We equip works and tunnel fire brigades. They need a small radio-controlled tracked firefighting robot, with a water monitor and a camera, to go where a crew can't stay.

1. We expect to take 50 a year.
2. With the nozzle level and straight ahead, it is at most 700 mm long, 650 mm wide and 900 mm high. It weighs at most 80 kg dry, with points to lift and recover it by.
3. Water comes through a 65 mm hose, whose coupling screws onto an outside G2 1/2 thread on the robot. It throws 14 L/s at 8 bar, and is proof-tested at 12 bar.
4. The operator aims at least 50° to each side, and from 10° below level to 75° above. The aim holds when power fails.
5. The operator can change between jet and fog while water runs.
6. The robot stands still under the full jet at any aim, with nobody near it.
7. It drives at 1 m/s or more on the level, and drags its hose there with a pull of 300 N.
8. It goes up and down 15° slopes, and over a 100 mm kerb.
9. One charge lasts two hours.
10. It works outdoors, in spray and dirt.
11. The operator sees what the nozzle points at, and gets a heat reading from there.
12. One button on the robot stops every drive.
13. Brigade workshops have hand tools only. With these they must be able to tension or change a track, and to change the battery.
14. The maker should be a special-vehicle builder with its own sheet-metal, welding, machining, grinding, coating and assembly shops. It should have suppliers for castings, forgings, extrusions, gears, rubber and plastic mouldings, printed parts, springs, electronics and cables.

**Design reasoning**

**Recoil decides the stance**

1. *Load.* At 8 bar water leaves at √(2 × 800,000 / 1000) = 40 m/s. The recoil is 14 kg/s × 40 m/s = 560 N; I design for 600 N.

2. *Standing free.* The nozzle axis is 632 mm above ground, so a level jet tips the robot with 600 × 0.632 = 379 N m. An estimated 70 kg holds 135 N m about the rear of the tracks. Ballast at the same centre would take the mass to 379 / 0.197 / 9.81 = 196 kg. A lower nozzle would have to lie at 135 / 600 = 0.225 m, below the deck. Both lose.

3. *Answer.* A pressure sensor in the feed pipe lets the controller limit the aim. A raised jet also presses the robot down: at 52° and 8 bar, 600 × (0.616 × 0.632 − 0.788 × 0.277) = 103 N m remain. Level, the limit is 2.3 bar. For 8 bar at any tilt straight ahead, eyes in the nose of the track frames take a tether to a ground anchor.

4. *The jet's line crosses both the pan and the tilt axis.* Recoil then doesn't turn either drive. Water must therefore enter the outlet from one side, through a pipe that rises beside the nozzle.

**Tracks, hull and final drive**

5. *Loop.* A low loop with 148 mm ends would meet a 100 mm kerb above its end axle, 74 mm up, where only friction lifts it. I raise the nose idler to 227 mm, so the front run leans at 62° and meets the kerb as a ramp. Ground contact is 326 mm. With the centre of gravity an estimated 0.2 m up, that clears a kerb of only 0.084 × (1 − cos 28°) + (0.197 − 0.2 × tan 28°) × sin 28° = 0.052 m, 28° being the best pitch. Driven off a 100 mm kerb nose first, it tilts 40° before the front lands. Its centre of gravity is then only (0.326 − 0.197) × cos 40° + (0.074 − 0.2) × sin 40° = 0.018 m short of tipping over the front, and its swing carries it past that.

6. *Drive.* Hose pull plus about 70 N of rolling drag needs 370 / 2 × 0.072 = 13 N m at each sprocket. A 400 W servo with a 10:1 gearbox gives 12 N m at 300 rpm. A 22:44 gear pair makes that about 23 N m at 150 rpm, or 1.13 m/s.

7. *Motor place.* The drive shaft lies 84 mm up, level with the hull floor. A 60 mm gearbox in line with it would reach down to 54 mm. The gear pair lifts the motor 57 mm, into the dry hull. At 68 N m peak its teeth carry 68 / 0.044 = 1.5 kN; 16 mm of 42CrMo4 at module 2 sees about 150 MPa.

8. *Shaft support.* One bearing sits in the drive case and one in a cup on the side plate, so the sprocket isn't overhung.

9. *Hull.* A folded 2 mm tub with welded sides keeps the battery low in the nose, where its weight resists recoil.

**Waterway and swivels**

10. *Bore.* Through 50 mm, 14 L/s runs at 7.1 m/s. A 1 1/2 inch pipe would give 10.7 m/s and more than double the losses. I take 2 inch aluminium pipe with bought elbows.

11. *Pan bearings.* Two 61812 bearings sit 23 mm apart. A level jet loads the upper one with 600 × 217 / 23 = 5.7 kN, about half its static rating.

12. *Deck.* The feed pipe stands on a foot and a saddle 107 mm apart. Recoil presses the saddle with 600 × 0.344 / 0.107 = 1.9 kN, so folded channels stiffen the lid under both.

**Aiming and pattern**

13. *Worms.* Spur drives would need brakes to hold the aim. A single-start worm with 56 wheel teeth has a lead angle of 4.8° and should hold by friction. Both axes share the tooth form and the worm.

| Axis | Needs | Drive gives | Motor |
|---|---|---|---|
| Pan | seal and bearing friction; on a 15° slope also 4 × 9.81 × 0.27 × sin 15° = 3 N m from the nozzle | 20 N m, 24°/s | 20 W, 27:1 |
| Tilt | about 4 × 9.81 × 0.2 = 8 N m | 40 N m, 10°/s | 20 W, 64:1 |
| Pattern | seal friction, water on the sleeve | 300 N, 6 mm/s | 10 W, 27:1 |

14. *Pattern.* Water leaves round a fixed baffle as a 40° sheet, through a 3 mm gap. A sleeve slides 20 mm: back, the sheet flies free as fog; forward, the sleeve turns it into a jet. Moving the baffle instead would put the actuator in the water.

15. *Camera and heat sensor* ride with the sleeve and look along the nozzle.

**Power and leads**

16. A 25.6 V, 30 Ah battery holds 768 Wh; at a mean of 350 W that is 2.2 h.

17. The stop button cuts the contactor's coil and the monitor's motor bridges. The track brakes then close.

18. One outside cable runs from deck to neck, with slack for panning. That rules out endless panning, which nobody asked for.

**Making 50 a year**

- Hull, lid, frames and side plates: laser-cut, folded and welded where needed, and painted. Edges that hands meet are broken.
- Wheels, shafts, pan housing, nozzle: turned. Brackets and cases: milled, with each worm's two bearings in one bore.
- Inlet elbow and outlet body: sand cast in A356, each round one core.
- Neck covers: investment cast, for 3 mm walls in a closed double-curved shape.
- Tracks: rubber pressed round aramid cords.
- Junction box and sensor holder: nylon powder, with no tool.
- The waterway's tilt spigot and the tilt case's seat are finished after welding, so distortion doesn't reach the tilt axis.
- Bought: motors, drivers, battery, radios, camera, sensors, bearings, seals, pipe elbows, hose coupling.

**Assembly and service**

1. Weld and coat the hull, lid, feed pipe and waterway.
2. Fit frames, gearmotors, final drives, wheels and tracks; tension them; add the side plates.
3. Fit battery and electronics shelf; screw the feed pipe to the lid from below, and close the lid on its gasket with 16 screws.
4. Press the pan bearings onto the waterway's spigot by their inner rings; bolt the swivel to the flange.
5. Add pan drive, outlet, tilt drive, nozzle and actuator.
6. Lay the cables, test at 12 bar, fit the neck covers on sealant.

To change a track, take off the side plate and run the tension slide in. A spanner reaches its two bolts from above.

**Check against the brief**

The model that follows still lacks the longer tracks and the shifted mass that I ask for below. Both hold up its release, and so do the buyer's answers on needs 6 and 9 and on radiant heat.

| Need | Verdict |
|---|---|
| 1. 50 a year | Met: no process above needs a larger lot |
| 2. Size | Met: 620 of 700 mm long with the sleeve forward, 570 of 650 mm wide, 775 of 900 mm high over the cable |
| 2. Mass, lifting | About 70 kg estimated, to be weighed; a tow eye and two nose eyes |
| 3. Water | G2 1/2 met; 14 L/s at 8 bar and the 12 bar proof to be tested |
| 4. Aim | Met as travel: 60° each way, −15° to 85°. Under the jet, need 6 limits it |
| 4. Holding without power | To be tested: the friction margin is small under vibration. If the aim creeps, the pan and tilt motors need brakes |
| 5. Jet and fog | Stroke takes 3.3 s; spray shape to be tested |
| 6. Standing under the full jet | Missed: at 8 bar only above 52° standing free; below that it needs the tether, and somebody to anchor it. Tethered ahead, it still tips over its side when a level jet points 60° aside: 600 × sin 60° × 0.632 = 328 N m against 70 × 9.81 × 0.256 = 176 N m, 0.256 m being half the width over the belts. Below 52° the controller therefore keeps the tethered jet within 20° of straight ahead, where a level one tips with 600 × sin 20° × 0.632 = 130 N m; to be tested. Even 80 kg would need a grip of 600 / (80 × 9.81) = 0.76 under a level jet, more than wet floors give. Standing free at 52° and 8 bar takes 600 × 0.616 / (70 × 9.81 + 600 × 0.788) = 0.32, to be tested. Question to the buyer: may it weigh well over 196 kg, or will 2.3 bar do for a level jet? The longer tracks of need 8 will better both figures, as far as grip allows. |
| 7. Speed, pull | 1.13 m/s met; 300 N is within the drives, grip on wet floors to be tested |
| 8. Slope, kerb | Slope to be tested. Kerb missed: it climbs about 52 mm, and noses over coming down 100 mm. The tracks must reach further both back and forward, and mass must move forward and down. How far has to be worked out within 700 mm and 80 kg, and turning will take more power |
| 9. Two hours | 2.2 h calculated, to be tested. The 350 W are assumed: dragging the hose at full speed takes 370 × 1.13 = 418 W at the tracks alone. Question to the buyer: how much of the two hours does it drive? |
| 10. Spray and dirt | To be tested |
| 11. Picture, heat reading | Camera and heat sensor look along the nozzle; the picture through spray is to be tested. The model doesn't show how the heat reading reaches the operator, as the control radio only receives; whether the board can write it into the picture has to be worked out |
| 12. Stop button | Met: it cuts all five drives. Pitching over as it stops remains open, as below |
| 13. Hand tools | Met, but the lid, which carries the monitor, must come off before the battery does |

Of these weaknesses I accept only the press and the sealant; the others stay open:

- The drivers ramp down before the brakes close, but the stop button and a power loss skip that ramp. On a 15° descent the robot can then pitch over. To tip over the front end of its ground contact, 0.326 − 0.197 = 0.129 m ahead, its centre of gravity must rise √(0.129² + 0.2²) − 0.129 × sin 15° − 0.2 × cos 15° = 0.0114 m. That takes at least √(2 × 9.81 × 0.0114) = 0.47 m/s. A slope sensor on the controller board therefore holds the robot to 0.3 m/s on descents of 5° and more, to be tested. On the level the same sum gives 0.86 m/s, less than the top speed of 1.13 m/s, so stops from full speed there and on gentler slopes are to be tested too. The sensor reads a descent only once the robot lies on it, so the operator must slow to 0.3 m/s before the edge. A stop just past the edge at a higher speed can still pitch it over, and is to be tested as well. The longer tracks must therefore also touch down further ahead of the centre of gravity: √((0.2 + 1.13² / (2 × 9.81))² − 0.2²) = 0.174 m for full speed on the level, and more for slopes and edges, which is still to be calculated.
- Pan bearings need a press, and opening the neck means renewing sealant.
- The track frames hang to 26 mm above ground beside the belts, so rubble can catch there. How far their lower edge can rise must be settled with the new tracks.
- Radiant heat isn't specified. Foam gaskets, cable jackets and plastic antennas will set that limit. Question to the buyer: how much must it bear, and for how long?

design.py (build123d, millimetres) builds the pieces and their assembly, and ends with product, the parts list, where each made piece names the folder of its shop programs. Its other words: bodies: what moves as one, the first standing still; joins: how the copies of a body hold; joints: a tree, each at 0 in the pose drawn; stops: copies that meet at the end of a range; couples: gears, screws, belts and cables; rolls: how it runs on the floor; cables: drawn only; order: each copy with the way it comes from, and how far; show: about six seconds of the product at work; along: threaded on before the wire is fixed; yearly: how many are made in a year; spec: the ratings, loads, sizes and flows of such a product; drives: what moves each axis; tools: tool points with their payload. Part 1 of 5:

FILE: design.py
"""Tracked firefighting robot: two rubber tracks, a welded hull and a pan-tilt water monitor with a jet/fog nozzle.

x is forward, y to the robot's left, z up; the origin lies on the floor under the pan axis.
"""

from functools import cache
from math import acos, asin, atan, atan2, cos, degrees, dist, hypot, pi, radians, sin, sqrt, tan

from build123d import *


# ---- Threads and fits
PITCH = {3: 0.5, 4: 0.7, 5: 0.8, 6: 1.0, 8: 1.25, 10: 1.5, 12: 1.5, 16: 1.5}  # M12 and M16 are fine threads
CLEAR = {3: 3.4, 4: 4.5, 5: 5.5, 6: 6.6, 8: 9.0, 10: 11.0}
CAP_HEAD = {3: 5.5, 4: 7.0, 5: 8.5, 6: 10.0, 8: 13.0, 10: 16.0}
PIPE_PITCH = 2.309  # ISO 228 pipe threads, 11 to the inch
G2, G2_HALF = 59.61, 75.18  # major diameters of G2 and G2 1/2
PRESS, SEAT_PRESS, SHAFT_PRESS = 0.02, 0.025, 0.01  # interference of dowels and hubs, of a bearing in aluminium (N7), and of a small one on its shaft (m5)
SLIP = 0.1  # play of a pilot or sliding fit, taken off the shaft
BREAK = -0.5  # a corner of a section: a negative size is a chamfer, a positive one a radius
LEAD_IN = -1.0
CORD, GROOVE_W, GROOVE_DEPTH, SLIDING_DEPTH = 2.5, 3.3, 2.0, 2.2  # O-rings, fitted with silicone grease, and their grooves; the sleeve's is squeezed 12%
DOWEL_D = 5
B608, B7000, B6004, B6204, B6804, B61812 = (8, 22, 7), (10, 26, 8), (20, 42, 12), (20, 47, 14), (20, 32, 7), (60, 78, 10)  # bore, outside, width

# ---- Hull
SHEET, PLATE_T, FRAME_T, BEND_R = 2, 3, 6, 2
HULL_Y, HULL_BOTTOM, HULL_TOP, HULL_REAR = 123, 86, 284, -245
HULL_LINE = [(HULL_REAR, HULL_TOP), (HULL_REAR, HULL_BOTTOM), (160, HULL_BOTTOM), (213, 189), (200.5, HULL_TOP)]
WALL_Y, FLOOR_Z = HULL_Y - SHEET, HULL_BOTTOM + SHEET
RIM_T, RIM_W, RIM_FRONT = 4, 20, 198
GASKET_T, GASKET_GAP, LID_SPACER_D = 6, 4, 8  # closed-cell EPDM foam, free and squeezed; a spacer at each screw keeps the gap
RIM_CORNER = (-214, -68)  # the rim widens here for the antennas
LID_Z = HULL_TOP + 1
DECK, RIM_Z = LID_Z + PLATE_T, LID_Z - GASKET_GAP
BRIGHT_LID_SCREWS = [(187, -94), (187, -20)]
GREEN_LID_SCREWS = [*[(x, s * 112) for x in (-170, -104, -63, 3, 85, 165) for s in (-1, 1)], (-234, -55), (-234, 55)]  # flush; two at each end of each channel
ANTENNAS, ANTENNA_D, ANTENNA_H, ANTENNA_PITCH = [(-235, -111), (-235, -82)], 11, 54, 0.75
DECK_GLAND, GROMMET_D = (-196, -78), 14
SENSOR_GLAND = (-196, 78)
GAUGE_AT, GAUGE_SIZE, GAUGE_RIM = (-83.5, -93), (20, 14), 3
DECK_LINE, DECK_LINE_SIZE = (-126, -89), (1.2, 28, 0.3)  # engraved behind the gauge
GAUGE_GASKET_T, GAUGE_GAP = 1.5, 1  # foam, free and squeezed
REAR_CONTROLS, PANEL_HOLE = [(-62, 240), (0, 240), (62, 240)], 22.3  # stop button, main switch, charge socket (y, z)
VENT_AT, BRANCH_FUSES, SMALL_PANEL_HOLE = (85, 135), [(-31, 262), (31, 262)], 12.2  # the control and the charge fuse
TOW_EYE, TOW_R, TOW_HOLE, TOW_REACH = (-264, HULL_BOTTOM + SHEET / 2), 19, 18, 44  # in the floor's plane, for towing, lifting and the strap that drags the hose
CHANNEL_W, CHANNEL_H, CHANNEL_L, CHANNEL_R = 84, 20, 202, 3
BATTERY, BATTERY_X = (130, 196, 166), 74
TRAY_L, TRAY_LIP, ROD_X, BAR_W, WELD_NUT_HOLE = 164, 12, 73, 30, 8
SHELF_Z, SHELF_T, SHELF_X, SHELF_Y = 178, 5, (-212, -4), 100
PILLARS = [(-20, -16), (-20, 16), (-203, -16), (-203, 16)]
DRIVER, DRIVER_AT, DRIVER_HOLES = (84, 66, 32), [(-58, -64), (-58, 64)], 47  # traction drivers
CONTACTOR_AT, FUSE_AT, SMALL_HOLES = (-50, 0), (-92, 0), 22
RADIO, RADIO_AT = (36, 26, 14), [(-160, -80), (-160, 80)]  # control receiver and video transmitter
BOARD, BOARD_AT, BOARD_HOLES, BOARD_LIFT = (84, 120, 1.6), (-156, 0), (76, 112), 10
BOARD_PLUGS = {"supply": (-32, 30), "stop": (-32, 8), "coil": (35, 0), "monitor": (-32, -30), "right driver": (35, -36), "left driver": (35, 36), "receiver": (0, -54), "video": (0, 54),
               "gauge": (20, -54), "pressure": (17, 54)}
SLOPE_SENSOR = (10, 10, 3)  # in the middle of the board

# ---- Running gear: places in the side view are (x, z), and y counts outward from the middle
TRACK_Y, TRACK_W, BELT_T, TREAD_H, CORDS = 204, 104, 10, 6, 4
SPROCKET_R, IDLER_R, ROLLER_R = 68, 58, 32
GROUND = BELT_T + TREAD_H
DRIVE, LOW, HIGH, TENSION = (-212, GROUND + SPROCKET_R), (114, GROUND + IDLER_R), (194, 227), (-140, 227)
ROLLERS = [(x, GROUND + ROLLER_R) for x in (20, -108)]
CORD_BAND, CORD_RIB = (92, 1), (2.5, 16)  # the cords in the belt, and the notches left by the ribs that they are wound on
CHEVRONS, CHEVRON_ROOT, CHEVRON_TIP, CHEVRON_SWEEP, CHEVRON_DIMPLE = 54, 18, 14, 43, 5
EDGE_LINE = (-2, -1, 0.6)  # the line round each edge of the belt: from, to, depth
LUGS, LUG_W, LUG_H, LUG_ROOT, LUG_TIP, SPROCKET_TEETH = 37, 24, 11, 16, 9, 12
WHEEL_W, WHEEL_GROOVE, WHEEL_RECESS = 68, 28, 10
WHEEL_Y = TRACK_Y - WHEEL_W / 2
IDLER_HOLES, IDLER_HOLE_D, IDLER_HOLE_R, IDLER_ROOT_R = 10, 11, 49, 42
FRAME_Y, PLATE_Y = HULL_Y + FRAME_T, TRACK_Y + TRACK_W / 2 + 2
PLATE_OUTLINE = [(-267, 29, 50), (124, 29, 40), (272, 278, 48), (-191, 278, 50), (-191, 197, 20), (-232, 129, 6), (-267, 109, 30)]
PLATE_WINDOWS = [
    [(-108, 252), (59, 252), (-65, 213), (-108, 213)],
    [(-14, 213), (96, 213), (96, 252)],
    [(116, 252), (116, 229), (161, 248), (161, 252)],
    [(-179, 174), (-204, 137), (-166, 152)],
    [(-209, 116), (-186, 100), (-186, 56), (-65, 56), (-174, 130)],
    [(-145, 141), (-12, 53), (-30, 85), (-114, 151)],
    [(-54, 111), (13, 56), (56, 111)],
    [(99, 139), (150, 148), (163, 171)],
    [(34, 61), (28, 50), (78, 50), (78, 61)],
]
PLATE_SPARE_HOLE = (177, 231)
FRAME_OUTLINE = [(-270, 26, 57), (136, 26, 46), (263, 269, 42), (172, 269, 20), (104, 125, 20), (-112, 125, 20), (-142, 186, 15), (-240, 186, 12), (-270, 125, 30)]
FRAME_WINDOWS = [(-44, 52, 70, 22), (62, 84, 40, 24)]  # middle, length, height
TETHER_EYE, TETHER_HOLE = (223, 227), 12  # in the nose of each frame, for the tether and for lifting
FRAME_SCREWS = [(-228, 172), (-92, 108), (12, 108), (135, 118), (168, 180)]
AXLE_D, AXLE_FOOT_D, AXLE_NECK_D, CLIP_D, CLIP_W = 20, 36, 25, 19, 1.3  # DIN 471 groove
LINK_ANGLE, LINK_REACH = 160, 26
TENSION_ANGLE, TENSION_TRAVEL = 145, (-20, 13)  # run in it frees 17 mm of track, and run out it takes up 12
SLIDE_L, SLIDE_W, SLIDE_T, SLIDE_BOLTS, JACK_L = (-72, 80), 36, 16, (-47, 40), 50
LINK_L, LINK_W, LINK_T, LINK_H, LINK_SLOT, LINK_GROOVE = (-13, 43), 26, 5, 11, (13.5, 34), 13.3  # its groove keeps the nut from turning
AXLE_TIP_D, AXLE_TIP_L = 12, 21
PAD, PAD_T = (120, 40), 10

# ---- Final drive, all
DRIVE_MODULE, PINION_TEETH, GEAR_TEETH, GEAR_W, PINION_ANGLE = 2, 22, 44, 16, 60
DRIVE_CENTRES = DRIVE_MODULE * (PINION_TEETH + GEAR_TEETH) / 2
GEARBOX_D, GEARBOX_PILOT, GEARBOX_SHAFT, GEARBOX_CIRCLE, GEARBOX_RATIO = 60, 40, 14, 52, 10  # 60 mm servo gearbox flange
GEARBOX_FIT, GEARBOX_SHORT, GEARBOX_THREAD = 0.02, 0.5, 12.5  # the h7 shaft slides into the pinion and ends short of its face; DIN 332 DR M5 centre hole
PINION_WASHER, WASHER_ROOM = (5.5, 18, 2), (22, 4)  # ISO 7094 M5, and the recess for it and its screw in the case's floor
CASE_T, CASE_ROOM, CASE_WALL, CASE_R, CASE_BOSS = 30, 24, 10, (47, 31), (58, 48)
GEAR_Y, SHAFT_Y, SEAL = 135, 131.5, (25, 35, 7)
CASE_SCREWS = [(-52, 0), (-5, 52), (-5, -52), (84, 31.2), (84, -31.2)]  # along the line of centres, and across
CASE_DOWELS = [(44, 42.5), (44, -42.5)]
KEY_W, KEYSEAT, GEAR_KEY, SPROCKET_KEY = 6, 3.5, 18, 20  # DIN 6885 A
RIM_WEB, RIM_SCREW_R = 6, 42
CUP_FLANGE, CUP_STUD_R, CUP_STUDS, CUP_T = 80, 33, (100, 180, 260), 5
COLLAR_D, COLLAR_END = 26, 279

# ---- Feed pipe
FEED_Z, FEED_D, FEED_BORE, RISER_D, RISER_BORE, ELBOW_R, ELBOW_REAR = 336, 75, 56, 88, 70, 52, -60
RISER_TOP = FEED_Z + ELBOW_R
FEED_SOCKET, RISER_SOCKET, SOCKET_DEPTH = 68, 78, 3
FEED_L, FEED_THREAD, FEED_RINGS = 193, 20, [(36, 44, 82), (116, 124, 80), (174, 193, 80)]  # rings: from, to, diameter
FOOT_X, FOOT_D, FOOT_T, STEM_D, STEM_TOP = -30, 84, 6, 54, 297
SADDLE_X, SADDLE = -137, (62, 82, 18)
DECK_SCREWS = 49  # the square of four screws under foot and saddle
DRAIN_X, DRAIN_Z, DRAIN_BOSS, DRAIN_RIM = 46, 354, 36, (28, 1.5)
GAUGE_PLUG_X, PLUG_FLANGE, PORT_FACE = -187, (19, 24), 25  # the flanges of the drain's and the gauge's plug
PLUG_D, PLUG_PITCH, PLUG_THREAD = 10, 1, 8
PRESSURE_SENSOR_L = 30  # on the left of the pipe, over the saddle
FLANGE_D, FLANGE_Z, FLANGE_T, FLANGE_CIRCLE = 150, 407, 14, 128

# ---- Pan swivel and waterway
BORE = 50
COLLAR_OD, COLLAR_TOP, NECK_OD, HOUSING_TOP = 102, 440, 92, 456
BUSH_Z, PAN_BEARINGS, SPIGOT_SHOULDER = 396, (410, 433), 64
BIG_CLIP_D, BIG_CLIP_W, BIG_CLIP_LUG, CLIP_ROOM = 57, 2.15, 7.4, 73  # DIN 471 for 60: groove, lugs and the room round them
PIPE_OD, PIPE_WALL, PIPE_BEND = 60.3, 3.9, 50.8  # 2 inch schedule 40, short-radius elbows
PIPE_X, PIPE_Z, PIPE_Y, STUB_Y = -5, 503, -64, -40
TILT_X, TILT_Z = 65, 632
LEAN = degrees(atan2(TILT_X - PIPE_X, TILT_Z - PIPE_Z))
RISE = hypot(TILT_X - PIPE_X, TILT_Z - PIPE_Z)
PAN_RANGE, TILT_RANGE, STROKE = (-60, 60), (-15, 85), 20

WORM_MODULE, WORM_D, WHEEL_TEETH, WHEEL_FACE, WORM_L = 1.5, 18, 56, 10, 28
WHEEL_BACKLASH, WHEEL_HOLLOW = 0.04, 0.14  # as hobbed, and what is then shaved out of each flank
WORM_ANGLE = degrees(asin(WORM_MODULE / WORM_D))
WORM_LEAD = pi * WORM_MODULE / cos(radians(WORM_ANGLE))
WORM_CENTRES = (WORM_D + WHEEL_TEETH * WORM_LEAD / pi) / 2
WORM_SPAN, WORM_END, WORM_NECK, WORM_BOX, WORM_BOX_END = 30, 58, 13.5, 30, 44
WHEEL_BORE, SKIRT_D, SKIRT_L, SKIRT_SCREW, TILT_SKIRT_SCREW = 65, 80, 12, 3.5, 8.5
WHEEL_ROOM, WHEEL_SEAL_W = 45, 5  # a lip seal between the tilt wheel's skirt and the wall of its room shuts the case
LIMIT_R, LIMIT_ANGLE, STOP_GROOVE, STOP_PIN_L = 36.5, 75, 3, 14
SENSOR_D, SENSOR_PITCH, SENSOR_L, SHORT_SENSOR_L = 5, 0.5, 25, 15
PAN_WORM_Z, TILT_WORM_Y = 463, 52
CAP_T, CAP_SCREW = 4, 11.5
SHAFT_D, SHAFT_FLAT = 8, 3.5
SPUR_MODULE, SPUR_TEETH, SPUR_NOSE, SPUR_HUB, SPUR_FACE = 1, 38, (12, 3), (16, 7), 6
SPUR_CENTRES = SPUR_MODULE * SPUR_TEETH
MOTOR_D, MOTOR_L, MOTOR_PILOT, MOTOR_CIRCLE, MOTOR_SHAFT = 36, 78, 22, 28, 22
MOUNT_T, MOUNT_REACH, MOUNT_SCREW, MOUNT_DOWEL, MOUNT_DOWEL_D = 8, 20, 12, 5.5, 3
PAN_RATIO, TILT_RATIO, PATTERN_RATIO = 27, 64, 27
HEAD_X, HEAD_Y, HEAD_Z = (WORM_BOX / 2 - WORM_CENTRES, 30), (-32, 35), (472, 535)
BRACKET_T, BRACKET_SCREWS, BRACKET_DOWELS = 8, [(-19, 526), (24, 484), (22, 512)], [(-24, 487), (8, 527)]
PAN_MOTOR_X = HEAD_X[0] - BRACKET_T - MOUNT_REACH
PAN_MOTOR_Z = PAN_WORM_Z + sqrt(SPUR_CENTRES ** 2 - (PAN_MOTOR_X + WORM_CENTRES) ** 2)
BAR_X, BAR_Y, BAR_Z, BAR_SCREW = (30, 46), (-28, 57), (478, 492), 22
POST_X, POST_W, POST_SUNK, POST_SCREWS, POST_DOWELS = TILT_X - WORM_CENTRES - MOUNT_REACH, 24, 8, (480, 526), (492, 514)
CASE_Y, CASE_OUTER_R, CASE_FILLET = (35, 70), 48, 6
TILT_MOTOR_Z, COUPLING_Z, COUPLING = 551.5, 570, (19, 22)
LEAD_GROOVE = [(-12, 602), (-33, 562)]  # the tilt switches' leads lie potted in it, under the tower's seal
CONNECTOR, CONNECTOR_AT = (10, 16, 26), (54, 526)  # on the back of the post (y, z)

# ---- Neck covers
COVER_WALL, COVER_FRONT, COVER_REAR, COVER_BOTTOM = 3, 49, -42, 447
ARM_Y, ARM_EDGE, ARM_KNEE, ARM_KINK, CROWN_R, CROWN_END = (-154, -78), 34, 76, (550, 532), 50, -68
WINDOW_Z, SCOOP_Z, SCOOP_ANGLE = 540, 514, 41
TOWER_X, TOWER_Y, TOWER_TOP, TOWER_EDGE = -52, (28, 75), 582, 12
TOWER_RIB = [(543, 66), (578, 84)]  # its foot and its lip: height, and how far forward
TOWER_GAP, TOWER_LIP, NECK_Z = 2, 1.5, 579.5  # round the tilt case's neck, where 3 mm of foam are squeezed
POD_X, POD_Y, POD_BOTTOM, POD_EDGE = -88, -58, 444, 16  # the pan motor's bulge
ARM_SCREW_Y, BEAM_SCREW, COVER_BOSS, COVER_HOLE = -109, (49, 485), 15, 6  # on the front face
PANEL_LINE, PANEL_GROOVE = [(-121, 612), (-121, 471), (62, 471)], (1, 0.6)  # the line round the flat of the front face (y, z), its width and depth
CROWN_SCREW = (-130, 164)  # y, and the distance up the waterway
TOWER_SCREW, POD_SCREW = (50, 570), (-33, 526)  # (y, z) on the rear
NECK_SOCKETS, POST_HOLE = [(-59, -10), (-59, 18)], (64, 545)  # cable ways
LOOP_GROMMET, LOOP_Y = (3, 6), -117  # bore and hole; it lies in the seam

# ---- Outlet and nozzle: x counts from the tilt axis
HUB_D, HUB_Y, DRUM_D, BRANCH_D, MOUTH_D, MOUTH_X = 96, (-50, -38), 84, 64, 86, (49, 65)
RETAINER_T, RETAINER_R, RETAINER_SCREWS = 10, 43.5, (60, 120, 180, 240, 300)
PAD_Z, PAD_W, PAD_SCREW = 40, 44, (53.5, 11)
NOZZLE_THREAD, BARREL_D, BARREL_RING, NOZZLE_END, THROAT = 18, 70, (109, 121, 74), 226, 42
SLEEVE_X, SLEEVE_BORE, SLEEVE_D, SLEEVE_RING, SLEEVE_LIP = (123, 239), 66, 81, (195, 228, 88), 82
STOP_SCREWS, STOP_SEAT, RECESS_D = (171, 188), 38.5, 60
VANES_X, VANES_L, VANES = 105, 20, 4
BAFFLE_D, BAFFLE_NOSE, BAFFLE_END, STEM_OD, JET_GAP, JET_ANGLE = 48, 38, 245, 16, 3, 40
RAM_Z, ACTUATOR_W, ACTUATOR_X, LUMP_X, LUMP_TOP = 63, 48, (58, 79, 88), 48, 84
CAN_Z = RAM_Z + SPUR_CENTRES
CAN_D, CAN_BORE, CAN_END = 42, 37, 170
ACTUATOR_SCREWS = [(s * 19, z) for s in (-1, 1) for z in (45, RAM_Z + SPUR_CENTRES / 2)]
GUIDE, GUIDE_R, GUIDE_END, GUIDE_SCREW, GUIDE_WEB, TAIL_D, TAIL_X = 30, 3, 136, 11, 2.5, 22, 91
GUIDE_FLANGE, GUIDE_COLLAR = (34, 4), (33, 9)  # across, and along
RAM_BUSH, RAM_WIPER = (25, 30), (28, 4)  # outside, and length
CAMERA_X, CAMERA_D, CAMERA_L, CAMERA_FLAT, CAMERA_SCREW = (182, 203), 20, 20, 8.5, (189, RAM_Z + 3)
RAM_PIN_X, GREASE_X = 171, 143
LEAD_SCREW, LEAD_NUT = (10, 2, 46), (16, 15)  # Tr10x2 and its nut
THRUST_NUT_T, THRUST_NUT_PITCH, THRUST_NUT_ROOM = 4, 1, (18, 5)  # ISO 4035 M8x1 clamps gear and bearing against the lead screw's shoulder, in a recess of the housing
SMALL_MOTOR = (28, 72, 14, 22)  # diameter, length, pilot, screw circle
ACTUATOR_VENT, LUMP_PLATE = (-17, 71), (58, 71, 1)  # the raised plate on the housing's right side: from, to, height
LOBE_Y, LOBE_Z, WIRE_ROOM = 46, (80, 120), (33, (89, 110), 17)  # the wiring room on the left, walled off from the gears: y, its ends and its width
ACTUATOR_SOCKET, CAMERA_OUTLET, WIRE_WAY = (33, 109), (34, 104), [(33, 91), (13.5, 91)]  # the way runs in the plate, from the room into the can
BOX_X, BOX_W, BOX_H = (32, 66, 74), 48, 16
SENSOR_X, SENSOR_SCREWS, SENSOR_AXIS, HOLDER_Y, HOLDER_Z, HEAT_SENSOR = (140, 173), (149, 161), (8, -47.5), (-6, 14), -53, (6, 24)

# ---- Sketch and feature helpers
LOWER, UPPER = (Align.CENTER, Align.CENTER, Align.MIN), (Align.CENTER, Align.CENTER, Align.MAX)
X, Y, Z = Vector(1, 0, 0), Vector(0, 1, 0), Vector(0, 0, 1)


def polar(r, angle, centre=(0, 0)):
    return (centre[0] + r * cos(radians(angle)), centre[1] + r * sin(radians(angle)))


def ring_of(r, count, start=0, centre=(0, 0)):
    return [polar(r, start + 360 * k / count, centre) for k in range(count)]


def square_of(a, b, centre=(0, 0)):
    return [(centre[0] + i * a / 2, centre[1] + j * b / 2) for i in (-1, 1) for j in (-1, 1)]


def at(origin, z_dir=Z, x_dir=None):
    """A place whose z axis points along z_dir."""
    z_dir = Vector(z_dir).normalized()
    x_dir = x_dir or (Y if abs(z_dir.X) > 0.99 else X - z_dir * z_dir.X)
    return Location(Plane(origin=origin, x_dir=x_dir, z_dir=z_dir))


def outline(corners, radius=0):
    """A face inside corners (u, v) or (u, v, size): a positive size rounds the corner, a negative one chamfers it."""
    points, runs = [Vector(c[0], c[1]) for c in corners], []
    for k, p in enumerate(points):
        size = corners[k][2] if len(corners[k]) > 2 else radius
        a, b = (points[k - 1] - p).normalized(), (points[(k + 1) % len(points)] - p).normalized()
        half = acos(max(-1, min(1, a.dot(b)))) / 2
        back = size / tan(half) if size > 0 else -size
        crest = p + (a + b).normalized() * (size / sin(half) - size) if size > 0 else None
        runs.append((p + a * back, crest, p + b * back))
    edges = []
    for (start, crest, end), (after, _, _) in zip(runs, runs[1:] + runs[:1]):
        if (end - start).length > 1e-6:
            edges.append(Edge.make_line(start, end) if crest is None else Edge.make_three_point_arc(start, crest, end))
        if (after - end).length > 1e-6:
            edges.append(Edge.make_line(end, after))
    face = Face(Wire(edges))
    return face if face.normal_at().Z > 0 else -face


def slot_between(a, b, width):
    middle, angle = ((a[0] + b[0]) / 2, (a[1] + b[1]) / 2), degrees(atan2(b[1] - a[1], b[0] - a[0]))
    with BuildSketch(mode=Mode.PRIVATE) as slot:
        with Locations(middle):
            SlotCenterToCenter(dist(a, b), width, rotation=angle)
    return slot.sketch.face()


def beside(line, gap):
    """The open line of points, moved to its left by gap."""
    ways = [(Vector(b) - Vector(a)).normalized() for a, b in zip(line, line[1:])]
    lefts = [Vector(-w.Y, w.X) for w in ways]
    moved = [Vector(p) + (a + b) * (gap / (1 + a.dot(b))) for p, a, b in zip(line, lefts[:1] + lefts, lefts + lefts[-1:])]
    return [(p.X, p.Y) for p in moved]


def bent_section(line, thickness, radius):
    """The section of a sheet whose outside follows line and bends to the left."""
    inner = beside(line, thickness)
    return outline([line[0], *[(*p, radius + thickness) for p in line[1:-1]], line[-1], inner[-1], *[(*p, radius) for p in inner[-2:0:-1]], inner[0]])


def turn(section, mode=Mode.ADD):
    """Revolves corners (radius, height) about z."""
    revolve(Plane.XZ * outline(section), Axis.Z, mode=mode)


def prism(plane, face, start, end, mode=Mode.ADD):
    """Extrudes a face drawn on plane between two distances along the plane's normal."""
    extrude(plane.offset(start) * face, end - start, dir=plane.z_dir, mode=mode)


def block(xs, ys, zs, mode=Mode.ADD):
    with Locations((sum(xs) / 2, sum(ys) / 2, sum(zs) / 2)):
        Box(xs[1] - xs[0], ys[1] - ys[0], zs[1] - zs[0], mode=mode)


def boss(places, d, height):
    with Locations(*places):
        Cylinder(d / 2, height, align=LOWER)


def drill(places, d, depth):
    """Holes from each place down its z axis."""
    with Locations(*places):
        Cylinder(d / 2, depth, align=UPPER, mode=Mode.SUBTRACT)


def tap(places, d, depth):
    """Blind tapped holes, drilled three pitches deeper than the thread."""
    drill(places, d, depth)
    drill(places, d - PITCH[d], depth + 3 * PITCH[d])


def counterbore(places, d, depth, sunk):
    drill(places, CLEAR[d], depth)
    drill(places, CAP_HEAD[d] + 1, sunk)


def countersink(places, d, depth):
    drill(places, CLEAR[d], depth)
    with Locations(*places):
        Cone(CLEAR[d] / 2, 1.12 * d, 1.12 * d - CLEAR[d] / 2, align=UPPER, mode=Mode.SUBTRACT)
        Cylinder(1.12 * d, 1, align=LOWER, mode=Mode.SUBTRACT)


def on(height, points):
    return [(*p, height) for p in points]


def radial(r, height, angles):
    """Places on a cylinder about z, looking outward."""
    return [at((*polar(r, a), height), (*polar(1, a), 0), Z) for a in angles]


def groove(r, start, width, depth):
    """The four corners of a groove in a section that runs upward at radius r."""
    return [(r, start), (r - depth, start), (r - depth, start + width), (r, start + width)]


def tube_section(bore, outside, length, edge=BREAK):
    return [(bore / 2, 0, edge), (outside / 2, 0, edge), (outside / 2, length, edge), (bore / 2, length, edge)]


def gear_face(module, teeth, backlash, helix=0, addendum=1):
    """An involute gear of 20 degrees with a tooth on +x; the addendum counts in modules."""
    pressure = atan(tan(radians(20)) / cos(radians(helix)))
    pitch_r = module * teeth / 2 / cos(radians(helix))
    base_r, root_r, tip_r = pitch_r * cos(pressure), pitch_r - 1.25 * module, pitch_r + addendum * module
    involute = lambda angle: tan(angle) - angle
    half = lambda r: degrees(pi / 2 / teeth - backlash / 2 / pitch_r + involute(pressure) - involute(acos(min(base_r / r, 1))))
    low = max(base_r, root_r)
    radii = [low + (tip_r - low) * k / 4 for k in range(5)]
    edges = []
    for k in range(teeth):
        a, b = 360 * k / teeth, 360 * (k + 1) / teeth
        edges += [Edge.make_spline([Vector(polar(r, a + way * half(r))) for r in radii]) for way in (-1, 1)]
        edges.append(Edge.make_three_point_arc(polar(tip_r, a - half(tip_r)), polar(tip_r, a), polar(tip_r, a + half(tip_r))))
        edges.append(Edge.make_three_point_arc(polar(root_r, a + half(low)), polar(root_r, (a + b) / 2), polar(root_r, b - half(low))))
        if low > root_r:
            edges += [Edge.make_line(polar(root_r, a + way * half(low)), polar(low, a + way * half(low))) for way in (-1, 1)]
    return Face(Wire(edges))


def keyway(bore, width, length):
    """A DIN 6885 keyway on +x, through a hub."""
    block((0, keyway_top(bore, width)), (-width / 2, width / 2), (0, length), Mode.SUBTRACT)


def keyway_top(bore, width):
    return bore / 2 + width / 2 - 0.2


SIDE = Plane.XZ  # the side view: its normal points to -y
PINION = polar(DRIVE_CENTRES, PINION_ANGLE, DRIVE)
GEARBOX_SCREWS = ring_of(GEARBOX_CIRCLE / 2, 4, 45, PINION)
SLIDE_SCREWS = [polar(along, TENSION_ANGLE, TENSION) for along in SLIDE_BOLTS]
LINK_SCREW = polar(LINK_REACH, LINK_ANGLE, TENSION)
LID_SCREWS = BRIGHT_LID_SCREWS + GREEN_LID_SCREWS
FEED_SCREWS = square_of(DECK_SCREWS, DECK_SCREWS, (FOOT_X, 0)) + square_of(DECK_SCREWS, DECK_SCREWS, (SADDLE_X, 0))


def on_case(points):
    """Places on the drive case, in the side view."""
    return [polar(v, PINION_ANGLE + 90, polar(u, PINION_ANGLE, DRIVE)) for u, v in points]


# ---- Hull
def make_hull_tub():
    with BuildPart() as tub:
        prism(SIDE, bent_section(HULL_LINE, SHEET, BEND_R), -HULL_Y, HULL_Y)
        drill([at((HULL_REAR, y, z), -X) for y, z in REAR_CONTROLS], PANEL_HOLE, SHEET)
        drill([at((HULL_REAR, *p), -X) for p in (VENT_AT, *BRANCH_FUSES)], SMALL_PANEL_HOLE, SHEET)
        drill(on(FLOOR_Z, PILLARS), CLEAR[5], SHEET)
    return tub.part


def make_hull_side():
    inner = beside(HULL_LINE, SHEET)
    with BuildPart() as side:
        with BuildSketch():
            add(outline([inner[0], *[(*p, BEND_R) for p in inner[1:-1]], inner[-1]]))
        extrude(amount=SHEET)
        drill(on(SHEET, FRAME_SCREWS), CLEAR[6], SHEET)
        drill(on(SHEET, SLIDE_SCREWS), CLEAR[8], SHEET)
        drill(on(SHEET, [HIGH]), CLEAR[10], SHEET)
        drill(on(SHEET, [PINION]), GEARBOX_D + 2, SHEET)
    return side.part


def make_tow_eye():
    """It lies in the side view, and reaches round the hull's lower rear corner."""
    rear, low, front = TOW_EYE[0] - TOW_R, TOW_EYE[1] - TOW_R, HULL_REAR + TOW_REACH
    with BuildPart() as eye:
        extrude(outline([(HULL_REAR, HULL_BOTTOM + TOW_REACH), (rear, TOW_EYE[1] + 11, 16), (rear, low, 16), (front - 10, low, 6), (front, HULL_BOTTOM), (HULL_REAR, HULL_BOTTOM)]), FRAME_T)
        drill(on(FRAME_T, [TOW_EYE]), TOW_HOLE, FRAME_T)
    return eye.part


def rim_opening():
    rear, front, y = HULL_REAR + RIM_W, RIM_FRONT - RIM_W, HULL_Y - RIM_W
    return outline([(RIM_CORNER[0], -y), (front, -y), (front, y), (rear, y), (rear, RIM_CORNER[1]), RIM_CORNER], 5)


def make_hull_rim():
    with BuildPart() as rim:
        block((HULL_REAR + SHEET, RIM_FRONT), (-WALL_Y, WALL_Y), (0, RIM_T))
        prism(Plane.XY, rim_opening(), 0, RIM_T, Mode.SUBTRACT)
        drill(on(RIM_T, LID_SCREWS), 4, RIM_T)
        drill(on(RIM_T, ANTENNAS), 8, RIM_T)
    return rim.part


def lid_face():
    return outline([(HULL_REAR, -HULL_Y), (HULL_LINE[-1][0], -HULL_Y), (HULL_LINE[-1][0], HULL_Y), (HULL_REAR, HULL_Y)], 2)


def make_lid_gasket():
    with BuildPart() as gasket:
        block((HULL_REAR + SHEET, RIM_FRONT), (-WALL_Y, WALL_Y), (0, GASKET_T))
        prism(Plane.XY, rim_opening(), 0, GASKET_T, Mode.SUBTRACT)
        drill(on(GASKET_T, LID_SCREWS + ANTENNAS), LID_SPACER_D, GASKET_T)
    return gasket.part


def make_gauge_gasket():
    with BuildPart() as gasket:
        with BuildSketch():
            RectangleRounded(*(side + 2 * GAUGE_RIM for side in GAUGE_SIZE), 1.5)
            Rectangle(*(side - 0.4 for side in GAUGE_SIZE), mode=Mode.SUBTRACT)
        extrude(amount=GAUGE_GASKET_T)
    return gasket.part


def make_lid():
    with BuildPart() as lid:
        extrude(lid_face(), PLATE_T)
        drill(on(PLATE_T, BRIGHT_LID_SCREWS), CLEAR[4], PLATE_T)
        countersink(on(PLATE_T, GREEN_LID_SCREWS), 4, PLATE_T)
        drill(on(PLATE_T, FEED_SCREWS), CLEAR[6], PLATE_T)
        drill(on(PLATE_T, ANTENNAS), 6, PLATE_T)
        drill(on(PLATE_T, [SENSOR_GLAND]), SMALL_PANEL_HOLE, PLATE_T)
        drill(on(PLATE_T, [DECK_GLAND]), GROMMET_D, PLATE_T)
        with Locations((*GAUGE_AT, 0)):
            Box(*GAUGE_SIZE, PLATE_T, align=LOWER, mode=Mode.SUBTRACT)
        with Locations((*DECK_LINE, PLATE_T)):
            Box(*DECK_LINE_SIZE, align=UPPER, mode=Mode.SUBTRACT)
    return lid.part


CHANNEL_LINE = [(CHANNEL_W / 2, -CHANNEL_H), (CHANNEL_W / 2, 0), (-CHANNEL_W / 2, 0), (-CHANNEL_W / 2, -CHANNEL_H)]


def make_deck_channel():
    with BuildPart() as channel:
        prism(SIDE, bent_section(CHANNEL_LINE, PLATE_T, CHANNEL_R), -CHANNEL_L / 2, CHANNEL_L / 2)
        drill(on(0, square_of(DECK_SCREWS, DECK_SCREWS)), CLEAR[6], PLATE_T)
    return channel.part


def make_tension_pad():
    with BuildPart() as pad:
        with BuildSketch():
            RectangleRounded(*PAD, 8)
        extrude(amount=PAD_T)
        drill([(along, 0, PAD_T) for along in SLIDE_BOLTS], 8, PAD_T)
    return pad.part


TRAY_Y = BATTERY[1] / 2 + BEND_R + SHEET
TRAY_LINE = [(-TRAY_Y, TRAY_LIP), (-TRAY_Y, 0), (TRAY_Y, 0), (TRAY_Y, TRAY_LIP)]


def make_battery_tray():
    with BuildPart() as tray:
        prism(Plane.YZ, bent_section(TRAY_LINE, SHEET, BEND_R), -TRAY_L / 2, TRAY_L / 2)
        drill([(s * ROD_X, 0, SHEET) for s in (-1, 1)], WELD_NUT_HOLE, SHEET)  # for DIN 929 M6 weld nuts
    return tray.part


def make_battery_bar():
    with BuildPart() as bar:
        with BuildSketch():
            RectangleRounded(TRAY_L + 4, BAR_W, 6)
        extrude(amount=RIM_T)
        drill([(s * ROD_X, 0, RIM_T) for s in (-1, 1)], CLEAR[6], RIM_T)
    return bar.part


DRIVER_SCREWS = [(x + s * DRIVER_HOLES, y) for x, y in DRIVER_AT for s in (-1, 1)]
SMALL_SCREWS = [*[(x, y + s * SMALL_HOLES) for x, y in (CONTACTOR_AT, FUSE_AT) for s in (-1, 1)], *[(x + s * SMALL_HOLES, y) for x, y in RADIO_AT for s in (-1, 1)]]
BOARD_SCREWS = square_of(*BOARD_HOLES, BOARD_AT)


def make_shelf():
    with BuildPart() as shelf:
        extrude(outline([(SHELF_X[0], -SHELF_Y), (SHELF_X[1], -SHELF_Y), (SHELF_X[1], SHELF_Y), (SHELF_X[0], SHELF_Y)], 8), SHELF_T)
        drill(on(SHELF_T, PILLARS), CLEAR[5], SHELF_T)
        drill(on(SHELF_T, DRIVER_SCREWS + SMALL_SCREWS), 4, SHELF_T)
        drill(on(SHELF_T, BOARD_SCREWS), 4.2, SHELF_T)  # for M3 clinch standoffs
    return shelf.part


def make_controller_board():
    with BuildPart() as board:
        Box(*BOARD, align=LOWER)
        drill(on(BOARD[2], square_of(*BOARD_HOLES)), 3.2, BOARD[2])
    return board.part


def make_slope_sensor():
    with BuildPart() as sensor:
        Box(*SLOPE_SENSOR, align=LOWER)
    return sensor.part


# ---- Track: distances along its cords count from where it meets the sprocket
CORNERS = [(DRIVE, SPROCKET_R), (LOW, IDLER_R), (HIGH, IDLER_R), (TENSION, IDLER_R)]
NORMALS = [degrees(atan2(b[1] - a[1], b[0] - a[0]) - acos((r - q) / dist(a, b))) for (a, r), (b, q) in zip(CORNERS, CORNERS[1:] + CORNERS[:1])]
WRAPS = [(NORMALS[k] - NORMALS[k - 1]) % 360 for k in range(4)]
ARCS = [radians(wrap) * (r + CORDS) for wrap, (_, r) in zip(WRAPS, CORNERS)]
SPANS = [sqrt(dist(a, b) ** 2 - (r - q) ** 2) for (a, r), (b, q) in zip(CORNERS, CORNERS[1:] + CORNERS[:1])]
TRACK_L = sum(ARCS) + sum(SPANS)
MID_WRAP = NORMALS[-1] + WRAPS[0] / 2  # where a lug lies in a pocket of the sprocket


def on_track(s, height):
    """The point (x, z) at s along the cords, and height outside them."""
    s %= TRACK_L
    for k, (centre, r) in enumerate(CORNERS):
        if s <= ARCS[k] + SPANS[k] + 1e-6:
            angle = NORMALS[k - 1] + WRAPS[k] * min(s / ARCS[k], 1)
            return polar(max(s - ARCS[k], 0), angle + 90, polar(r + CORDS + height, angle, centre))
        s -= ARCS[k] + SPANS[k]


def track_loop(height):
    edges, s = [], 0
    for arc, span in zip(ARCS, SPANS):
        a, b, c, d = (on_track(s + step, height) for step in (0, arc / 2, arc, arc + span))
        edges += [Edge.make_three_point_arc(a, b, c), Edge.make_line(c, d)]
        s += arc + span
    return Face(Wire(edges))


def bar_section(s, root, tip, low, high, z):
    return Wire.make_polygon([(*on_track(s + u, h), z) for u, h in ((-root / 2, low), (root / 2, low), (tip / 2, high), (-tip / 2, high))])


def make_track_cords():
    width, thickness = CORD_BAND
    with BuildPart() as cords:
        prism(Plane.XY, track_loop(thickness / 2) - track_loop(-thickness / 2), -width / 2, width / 2)
    return cords.part


def make_track():
    back, half, (low, high, depth) = BELT_T - CORDS, TRACK_W / 2, EDGE_LINE
    steps = [(TRACK_W / 2 - 1) * k / 3 for k in range(4)]
    with BuildPart() as track:
        prism(Plane.XY, track_loop(back) - track_loop(-CORDS), -TRACK_W / 2, TRACK_W / 2)
        chevrons = [
            Solid.make_loft([bar_section(TRACK_L * k / CHEVRONS + z * tan(radians(CHEVRON_SWEEP)), CHEVRON_ROOT, CHEVRON_TIP, back - 1.5, back + TREAD_H, way * z) for z in steps])
            for k in range(CHEVRONS) for way in (-1, 1)
        ]
        lugs = [
            Solid.make_loft([bar_section(ARCS[0] / 2 + TRACK_L * k / LUGS, LUG_ROOT, LUG_TIP, 1 - CORDS, -CORDS - LUG_H, way * LUG_W / 2) for way in (-1, 1)], ruled=True)
            for k in range(LUGS)
        ]
        notches = [
            Solid.make_loft([bar_section(ARCS[0] / 2 + TRACK_L * (k + 0.5) / LUGS, CORD_RIB[0] + 1, CORD_RIB[0], -1 - CORDS, -0.3, way * z) for z in (half - CORD_RIB[1], half + 1)], ruled=True)
            for k in range(LUGS) for way in (-1, 1)
        ]
        for start in (-half, half - depth):
            prism(Plane.XY, track_loop(high) - track_loop(low), start, start + depth, Mode.SUBTRACT)
        add([make_track_cords(), *notches], mode=Mode.SUBTRACT)
        add(chevrons + lugs)
        with Locations(*[at((*on_track(TRACK_L * k / CHEVRONS, back + TREAD_H + 1), 0), Y, Z) for k in range(CHEVRONS)]):
            Sphere(CHEVRON_DIMPLE / 2, mode=Mode.SUBTRACT)
    return track.part


# ---- Running gear: round pieces have z pointing outward from the hull
def make_track_frame():
    with BuildPart() as frame:
        with BuildSketch():
            add(outline(FRAME_OUTLINE))
            for x, z, length, height in FRAME_WINDOWS:
                with Locations((x, z)):
                    SlotOverall(length, height, mode=Mode.SUBTRACT)
        extrude(amount=FRAME_T)
        drill(on(FRAME_T, [LOW, HIGH, *ROLLERS]), CLEAR[10], FRAME_T)
        drill(on(FRAME_T, [TETHER_EYE]), TETHER_HOLE, FRAME_T)
        drill(on(FRAME_T, FRAME_SCREWS), 6, FRAME_T)
        drill(on(FRAME_T, on_case(CASE_SCREWS)), 5, FRAME_T)
        drill(on(FRAME_T, on_case(CASE_DOWELS)), 6 - PRESS, FRAME_T)
        drill(on(FRAME_T, GEARBOX_SCREWS), CLEAR[5], FRAME_T)
        drill(on(FRAME_T, [PINION]), GEARBOX_PILOT, FRAME_T)
    return frame.part


def make_side_plate():
    with BuildPart() as plate:
        with BuildSketch():
            add(outline(PLATE_OUTLINE))
            for window in PLATE_WINDOWS:
                add(outline(window, 0.6), mode=Mode.SUBTRACT)
        extrude(amount=PLATE_T)
        drill(on(PLATE_T, [LOW, HIGH, LINK_SCREW, PLATE_SPARE_HOLE]), CLEAR[8], PLATE_T)
        drill(on(PLATE_T, [DRIVE]), COLLAR_D + 4, PLATE_T)
        drill(on(PLATE_T, [polar(CUP_STUD_R, a, DRIVE) for a in CUP_STUDS]), 5, PLATE_T)  # flush clinch studs
    return plate.part


def wheel_section(r, root_r, bearing, recess):
    """A twin wheel with a groove for the track's lugs, and a bearing seat in each face."""
    seat, stop, flange = (bearing[1] - SEAT_PRESS) / 2, bearing[1] / 2 - 3, (WHEEL_W - WHEEL_GROOVE) / 2
    face = [(seat, recess, BREAK), (root_r - 3, recess, 2), (root_r - 3, 0, BREAK)] if recess else [(seat, 0, BREAK)]
    half = [(stop, recess + bearing[2]), (seat, recess + bearing[2]), *face, (r, 0, -1.5), (r, flange, -1.5), (root_r, flange)]
    return half + [(c[0], WHEEL_W - c[1], *c[2:]) for c in reversed(half)]


IDLER_SECTION = wheel_section(IDLER_R, IDLER_ROOT_R, B6004, WHEEL_RECESS)
ROLLER_SECTION = wheel_section(ROLLER_R, ROLLER_R - LUG_H - 1, B6804, 0)


def make_idler():
    with BuildPart() as idler:
        turn(IDLER_SECTION)
        drill(on(WHEEL_W, ring_of(IDLER_HOLE_R, IDLER_HOLES)), IDLER_HOLE_D, WHEEL_W)
    return idler.part


def make_roller():
    with BuildPart() as roller:
        turn(ROLLER_SECTION)
    return roller.part


def axle_section(start, recess, end, neck):
    """From the foot at y = start to the tip at y = end; the wheel lies between a shoulder and a circlip."""
    shoulder, clip, length, r = WHEEL_Y + recess - start, WHEEL_Y + WHEEL_W - recess - start, end - start, AXLE_D / 2
    return [(0, 0), (AXLE_FOOT_D / 2, 0, BREAK), (AXLE_FOOT_D / 2, 6), (neck / 2, 14), (neck / 2, shoulder, -0.3), (r, shoulder),
            *groove(r, clip, CLIP_W, r - CLIP_D / 2), (r, length, LEAD_IN), (0, length)]


IDLER_AXLE_SECTION = axle_section(FRAME_Y, WHEEL_RECESS, PLATE_Y, AXLE_NECK_D)
TENSION_AXLE_L = PLATE_Y - 1 - HULL_Y - SLIDE_T
TENSION_AXLE_SECTION = [*axle_section(HULL_Y + SLIDE_T, WHEEL_RECESS, PLATE_Y - 1 - AXLE_TIP_L, AXLE_NECK_D)[:-1],
                        (AXLE_TIP_D / 2, TENSION_AXLE_L - AXLE_TIP_L, 1), (AXLE_TIP_D / 2, TENSION_AXLE_L, LEAD_IN), (0, TENSION_AXLE_L)]
ROLLER_AXLE_SECTION = axle_section(FRAME_Y, 0, WHEEL_Y + WHEEL_W + 5, AXLE_NECK_D - 1.5)
AXLE_THREAD = 23


def make_idler_axle():
    with BuildPart() as axle:
        turn(IDLER_AXLE_SECTION)
        tap([at((0, 0, 0), -Z)], 10, AXLE_THREAD)
        tap([(0, 0, PLATE_Y - FRAME_Y)], 8, 18)
    return axle.part


def make_tension_axle():
    with BuildPart() as axle:
        turn(TENSION_AXLE_SECTION)
        tap([at((0, 0, 0), -Z)], 10, AXLE_THREAD)
    return axle.part


def make_roller_axle():
    with BuildPart() as axle:
        turn(ROLLER_AXLE_SECTION)
        tap([at((0, 0, 0), -Z)], 10, AXLE_THREAD)
    return axle.part


def rounded_bar(ends, width, radius):
    return outline([(ends[0], -width / 2), (ends[1], -width / 2), (ends[1], width / 2), (ends[0], width / 2)], radius)


JACK_THREAD = SLIDE_L[1] - SLIDE_BOLTS[1] + TENSION_TRAVEL[0]


def make_tension_slide():
    with BuildPart() as slide:
        extrude(rounded_bar(SLIDE_L, SLIDE_W, 11), SLIDE_T)
        for along in SLIDE_BOLTS:
            prism(Plane.XY, slot_between(*[(along - travel, 0) for travel in TENSION_TRAVEL], CLEAR[8]), 0, SLIDE_T, Mode.SUBTRACT)
        counterbore([at((0, 0, 0), -Z)], 10, SLIDE_T, 10.5)
        drill([at((SLIDE_L[1], 0, SLIDE_T / 2), X)], 6, JACK_THREAD)  # the jack screw bears on the upper bolt's plain shank
    return slide.part


def make_tension_link():
    """It lies against the side plate, and z points inward."""
    with BuildPart() as link:
        extrude(rounded_bar(LINK_L, LINK_W, 4), LINK_H)
        block(LINK_L, (-LINK_GROOVE / 2, LINK_GROOVE / 2), (LINK_T, LINK_H), Mode.SUBTRACT)
        drill([(0, 0, LINK_T)], AXLE_TIP_D + 2 * SLIP, LINK_T)
        prism(Plane.XY, slot_between(*[(along, 0) for along in LINK_SLOT], CLEAR[8]), 0, LINK_T, Mode.SUBTRACT)
    return link.part


def make_drive_case():
    big, small = (r + CASE_WALL for r in CASE_R)
    slant = degrees(acos((big - small) / DRIVE_CENTRES))
    with BuildPart() as case:
        with BuildSketch():
            Circle(big)
            with Locations((DRIVE_CENTRES, 0)):
                Circle(small)
            add(outline([polar(big, -slant), polar(small, -slant, (DRIVE_CENTRES, 0)), polar(small, slant, (DRIVE_CENTRES, 0)), polar(big, slant)]))
        extrude(amount=CASE_T)
        boss([(0, 0, CASE_T)], CASE_BOSS[0], CASE_BOSS[1] - CASE_T)
        for x, r in zip((0, DRIVE_CENTRES), CASE_R):
            drill([at((x, 0, 0), -Z)], 2 * r, CASE_ROOM)
        drill([at((DRIVE_CENTRES, 0, CASE_ROOM), -Z)], *WASHER_ROOM)
        drill([at((0, 0, 0), -Z)], B6204[1] - SEAT_PRESS, CASE_ROOM + 1 + B6204[2])
        drill([(0, 0, CASE_BOSS[1])], SEAL[1], CASE_BOSS[1])
        drill(on(CASE_T, CASE_SCREWS), CLEAR[5], CASE_T)
        drill([at((*p, 0), -Z) for p in CASE_DOWELS], 6 + PRESS, 9)
    return case.part


DRIVE_BACKLASH, SPUR_BACKLASH = 0.15, 0.08
CASE_BEARING_Y = FRAME_Y + CASE_ROOM + 1
GEAR_L = CASE_BEARING_Y - GEAR_Y
GEAR_TIP_R = DRIVE_MODULE * (GEAR_TEETH / 2 + 1)
PINION_SECTION = [(GEARBOX_SHAFT / 2, 0, BREAK), (DRIVE_MODULE * (PINION_TEETH / 2 + 1), 0), (DRIVE_MODULE * (PINION_TEETH / 2 + 1), GEAR_W), (GEARBOX_SHAFT / 2, GEAR_W, BREAK)]
GEAR_SECTION = [(AXLE_D / 2, 0, BREAK), (GEAR_TIP_R, 0), (GEAR_TIP_R, GEAR_W), (14, GEAR_W), (14, GEAR_L, BREAK), (AXLE_D / 2, GEAR_L, BREAK)]
GEAR_HOLES = ring_of(27, 6, 30)


def make_pinion():
    with BuildPart() as pinion:
        turn(PINION_SECTION)
        prism(Plane.XY, gear_face(DRIVE_MODULE, PINION_TEETH, DRIVE_BACKLASH), -1, GEAR_W + 1, Mode.INTERSECT)
        keyway(GEARBOX_SHAFT, 5, GEAR_W)
    return pinion.part

def make_drive_gear():
    with BuildPart() as gear:
        turn(GEAR_SECTION)
        prism(Plane.XY, gear_face(DRIVE_MODULE, GEAR_TEETH, DRIVE_BACKLASH), -1, GEAR_L + 1, Mode.INTERSECT)
        keyway(AXLE_D, KEY_W, GEAR_L)
        drill(on(GEAR_W, GEAR_HOLES), 18, GEAR_W)
    return gear.part


SPROCKET_Y = TRACK_Y - LUG_W / 2
CUP_BEARING_Y = PLATE_Y - B6004[2]
SHAFT_END = PLATE_Y + 10
SHAFT_SECTION = [(c[0], c[1] - SHAFT_Y, *c[2:]) for c in [
    (0, SHAFT_Y), (AXLE_D / 2, SHAFT_Y, BREAK), *groove(AXLE_D / 2, GEAR_Y - CLIP_W, CLIP_W, (AXLE_D - CLIP_D) / 2),
    (AXLE_D / 2, CASE_BEARING_Y + B6204[2]), (SEAL[0] / 2, CASE_BEARING_Y + B6204[2], BREAK), (SEAL[0] / 2, SPROCKET_Y, BREAK), (AXLE_D / 2, SPROCKET_Y),
    (AXLE_D / 2, SHAFT_END, LEAD_IN), (0, SHAFT_END)]]
SHAFT_KEYS = [(GEAR_Y + GEAR_L / 2 - SHAFT_Y, GEAR_KEY), (TRACK_Y - SHAFT_Y, SPROCKET_KEY)]


def make_drive_shaft():
    with BuildPart() as shaft:
        turn(SHAFT_SECTION)
        with BuildSketch(Plane.YZ.offset(AXLE_D / 2 - KEYSEAT)):
            for middle, length in SHAFT_KEYS:
                with Locations((0, middle)):
                    SlotOverall(length, KEY_W, rotation=90)
        extrude(amount=KEY_W, mode=Mode.SUBTRACT)
        tap([(0, 0, SHAFT_END - SHAFT_Y)], 8, 18)
    return shaft.part


RIM_SCREWS = ring_of(RIM_SCREW_R, 3, 60)


def make_sprocket():
    root = SPROCKET_R - LUG_H - 1.5
    pocket = outline([(root, -LUG_TIP / 2 - 1.5, 3.5), (SPROCKET_R + 2, -LUG_ROOT / 2 - 4), (SPROCKET_R + 2, LUG_ROOT / 2 + 4), (root, LUG_TIP / 2 + 1.5, 3.5)])
    with BuildPart() as sprocket:
        with BuildSketch():
            Circle(SPROCKET_R)
            with PolarLocations(0, SPROCKET_TEETH):
                add(pocket, mode=Mode.SUBTRACT)
        extrude(amount=LUG_W)
        drill([(0, 0, LUG_W)], AXLE_D, LUG_W)
        keyway(AXLE_D, KEY_W, LUG_W)
        drill(on(LUG_W, RIM_SCREWS), 6, LUG_W)
        drill(on(LUG_W, ring_of(36, 3)), 24, LUG_W)
    return sprocket.part


RIM_L = (WHEEL_W - LUG_W) / 2
SPROCKET_RIM_SECTION = [(SEAL[0] / 2 + SLIP, 0, BREAK), (SPROCKET_R - LUG_H - 3, 0), (SPROCKET_R - LUG_H - 3, 2), (SPROCKET_R, 2, -1.5), (SPROCKET_R, RIM_L, -1.5),
                        (SPROCKET_R - 5, RIM_L, BREAK), (SPROCKET_R - 5, RIM_WEB, 2), (SEAL[0] / 2 + SLIP, RIM_WEB, BREAK)]


def make_sprocket_rim():
    with BuildPart() as rim:
        turn(SPROCKET_RIM_SECTION)
        drill(on(RIM_WEB, RIM_SCREWS), CLEAR[6], RIM_WEB)
    return rim.part


SPACER_SECTION = tube_section(AXLE_D + SLIP, SEAL[0], CUP_BEARING_Y - SPROCKET_Y - LUG_W, -0.3)


def make_shaft_spacer():
    with BuildPart() as spacer:
        turn(SPACER_SECTION)
    return spacer.part


COLLAR_L = COLLAR_END - PLATE_Y
COLLAR_SECTION = [(AXLE_D / 2 + SLIP / 2, 0, BREAK), (COLLAR_D / 2, 0, -0.3), (COLLAR_D / 2, COLLAR_L, LEAD_IN), (CLEAR[8] / 2, COLLAR_L), (CLEAR[8] / 2, 12), (AXLE_D / 2 + SLIP / 2, 12)]


def make_shaft_collar():
    with BuildPart() as collar:
        turn(COLLAR_SECTION)
    return collar.part


CUP_L = B6004[2] + 3
CUP_SECTION = [(B6004[1] / 2 - 4, 0, BREAK), (B6004[1] / 2 + 4, 0, LEAD_IN), (B6004[1] / 2 + 4, CUP_L - CUP_T), (CUP_FLANGE / 2, CUP_L - CUP_T, LEAD_IN), (CUP_FLANGE / 2, CUP_L, BREAK),
               ((B6004[1] - SEAT_PRESS) / 2, CUP_L, BREAK), ((B6004[1] - SEAT_PRESS) / 2, 3), (B6004[1] / 2 - 4, 3)]


def make_bearing_cup():
    with BuildPart() as cup:
        turn(CUP_SECTION)
        drill(on(CUP_L, [polar(CUP_STUD_R, a) for a in CUP_STUDS]), CLEAR[5], CUP_T)
    return cup.part


# ---- Feed pipe: the elbow's origin lies where the pan axis crosses the axis of the pipe
def elbow_way(rear_d, top_d, rear_stock=0, top_stock=0):
    """The elbow's outside or its passage: a quarter turn that widens, and a short straight behind it."""
    rings = []
    for k in range(7):
        x, z = polar(ELBOW_R, 15 * k - 90, (-ELBOW_R, ELBOW_R))
        d = rear_d + (top_d - rear_d) * sin(radians(15 * k)) ** 2
        rings.append(Wire.make_circle(d / 2, Plane(origin=(x, 0, z), x_dir=Y, z_dir=(cos(radians(15 * k)), 0, sin(radians(15 * k))))))
    with BuildPart() as way:
        add(Solid.make_loft(rings))
        boss([at((-ELBOW_R, 0, 0), -X)], rear_d, -ELBOW_REAR - ELBOW_R + rear_stock)
        if top_stock:
            boss([(0, 0, ELBOW_R)], top_d, top_stock)
    return way.part


def elbow_outside():
    with BuildPart() as elbow:
        add(elbow_way(FEED_D, RISER_D))
        boss([at((DRAIN_X, 0, DRAIN_Z - FEED_Z), -X)], DRAIN_BOSS, 36)
        fillet(elbow.edges().filter_by(GeomType.BSPLINE).sort_by(Axis.X)[-1], 3)
        boss([(FOOT_X, 0, STEM_TOP - FEED_Z)], STEM_D, 30)
        fillet(elbow.edges().filter_by(GeomType.BSPLINE).sort_by(Axis.Z)[:3], 3)
    return elbow.part


def make_inlet_elbow():
    with BuildPart() as elbow:
        add(elbow_outside())
        add(elbow_way(FEED_BORE, RISER_BORE, 1, 1), mode=Mode.SUBTRACT)
        drill([at((ELBOW_REAR, 0, 0), -X)], FEED_SOCKET, SOCKET_DEPTH)
        drill([(0, 0, ELBOW_R)], RISER_SOCKET, SOCKET_DEPTH)
        add(at((DRAIN_X, 0, DRAIN_Z - FEED_Z), -X) * make_ring(DRAIN_RIM[0], DRAIN_BOSS + 2, DRAIN_RIM[1]), mode=Mode.SUBTRACT)
        drill([at((DRAIN_X, 0, DRAIN_Z - FEED_Z), X)], PLUG_D, 28)
    return elbow.part


def feed_section():
    r, corners = FEED_D / 2, []
    for start, end, d in FEED_RINGS:
        corners += [(r, start), (d / 2, start, -1.5), (d / 2, end, -1.5), (r, end)]
    pilot, thread = (FEED_SOCKET - 2 * SLIP) / 2, FEED_L + FEED_THREAD
    return [(FEED_BORE / 2, 0.5 - SOCKET_DEPTH), (pilot, 0.5 - SOCKET_DEPTH, BREAK), (pilot, 0), (r, 0, BREAK), *corners[:-1],
            (r - 2, FEED_L), (r - 2, FEED_L + 5), (G2_HALF / 2, FEED_L + 5), (G2_HALF / 2, thread, -1.8), (FEED_BORE / 2, thread, BREAK)]  # G2 1/2 for the hose coupling


FEED_SECTION = feed_section()
PLUG_SEAT = FEED_D / 2 - 1.3
FEED_PORTS = [(ELBOW_REAR - GAUGE_PLUG_X, 0), (ELBOW_REAR - SADDLE_X, 90)]  # the plug and the pressure sensor: along the pipe, and round it


def make_feed_pipe():
    with BuildPart() as pipe:
        turn(FEED_SECTION)
        for along, angle in FEED_PORTS:
            drill(radial(PLUG_SEAT + 10, along, [angle]), PORT_FACE, 10)
            drill(radial(PLUG_SEAT, along, [angle]), PLUG_D, 10)
    return pipe.part


FLANGE_SCREWS = ring_of(FLANGE_CIRCLE / 2, 4, 45)
FLANGE_H = FLANGE_Z - RISER_TOP
INLET_FLANGE_SECTION = [(RISER_BORE / 2, 0.5 - SOCKET_DEPTH), (RISER_SOCKET / 2 - SLIP, 0.5 - SOCKET_DEPTH, BREAK), (RISER_SOCKET / 2 - SLIP, 0), (RISER_D / 2, 0, BREAK),
                        (RISER_D / 2, FLANGE_H - FLANGE_T), (FLANGE_D / 2, FLANGE_H - FLANGE_T, LEAD_IN), (FLANGE_D / 2, FLANGE_H, LEAD_IN),
                        (B61812[1] / 2, FLANGE_H, LEAD_IN), (B61812[1] / 2, BUSH_Z - RISER_TOP), (RISER_BORE / 2, BUSH_Z - RISER_TOP)]


def make_inlet_flange():
    with BuildPart() as flange:
        turn(INLET_FLANGE_SECTION)
        drill(on(FLANGE_H, FLANGE_SCREWS), CLEAR[8], FLANGE_T)
    return flange.part


FOOT_SECTION = [(0, 0), (FOOT_D / 2, 0, BREAK), (FOOT_D / 2, FOOT_T, -1.5), (STEM_D / 2, FOOT_T), (STEM_D / 2, STEM_TOP - DECK), (0, STEM_TOP - DECK)]
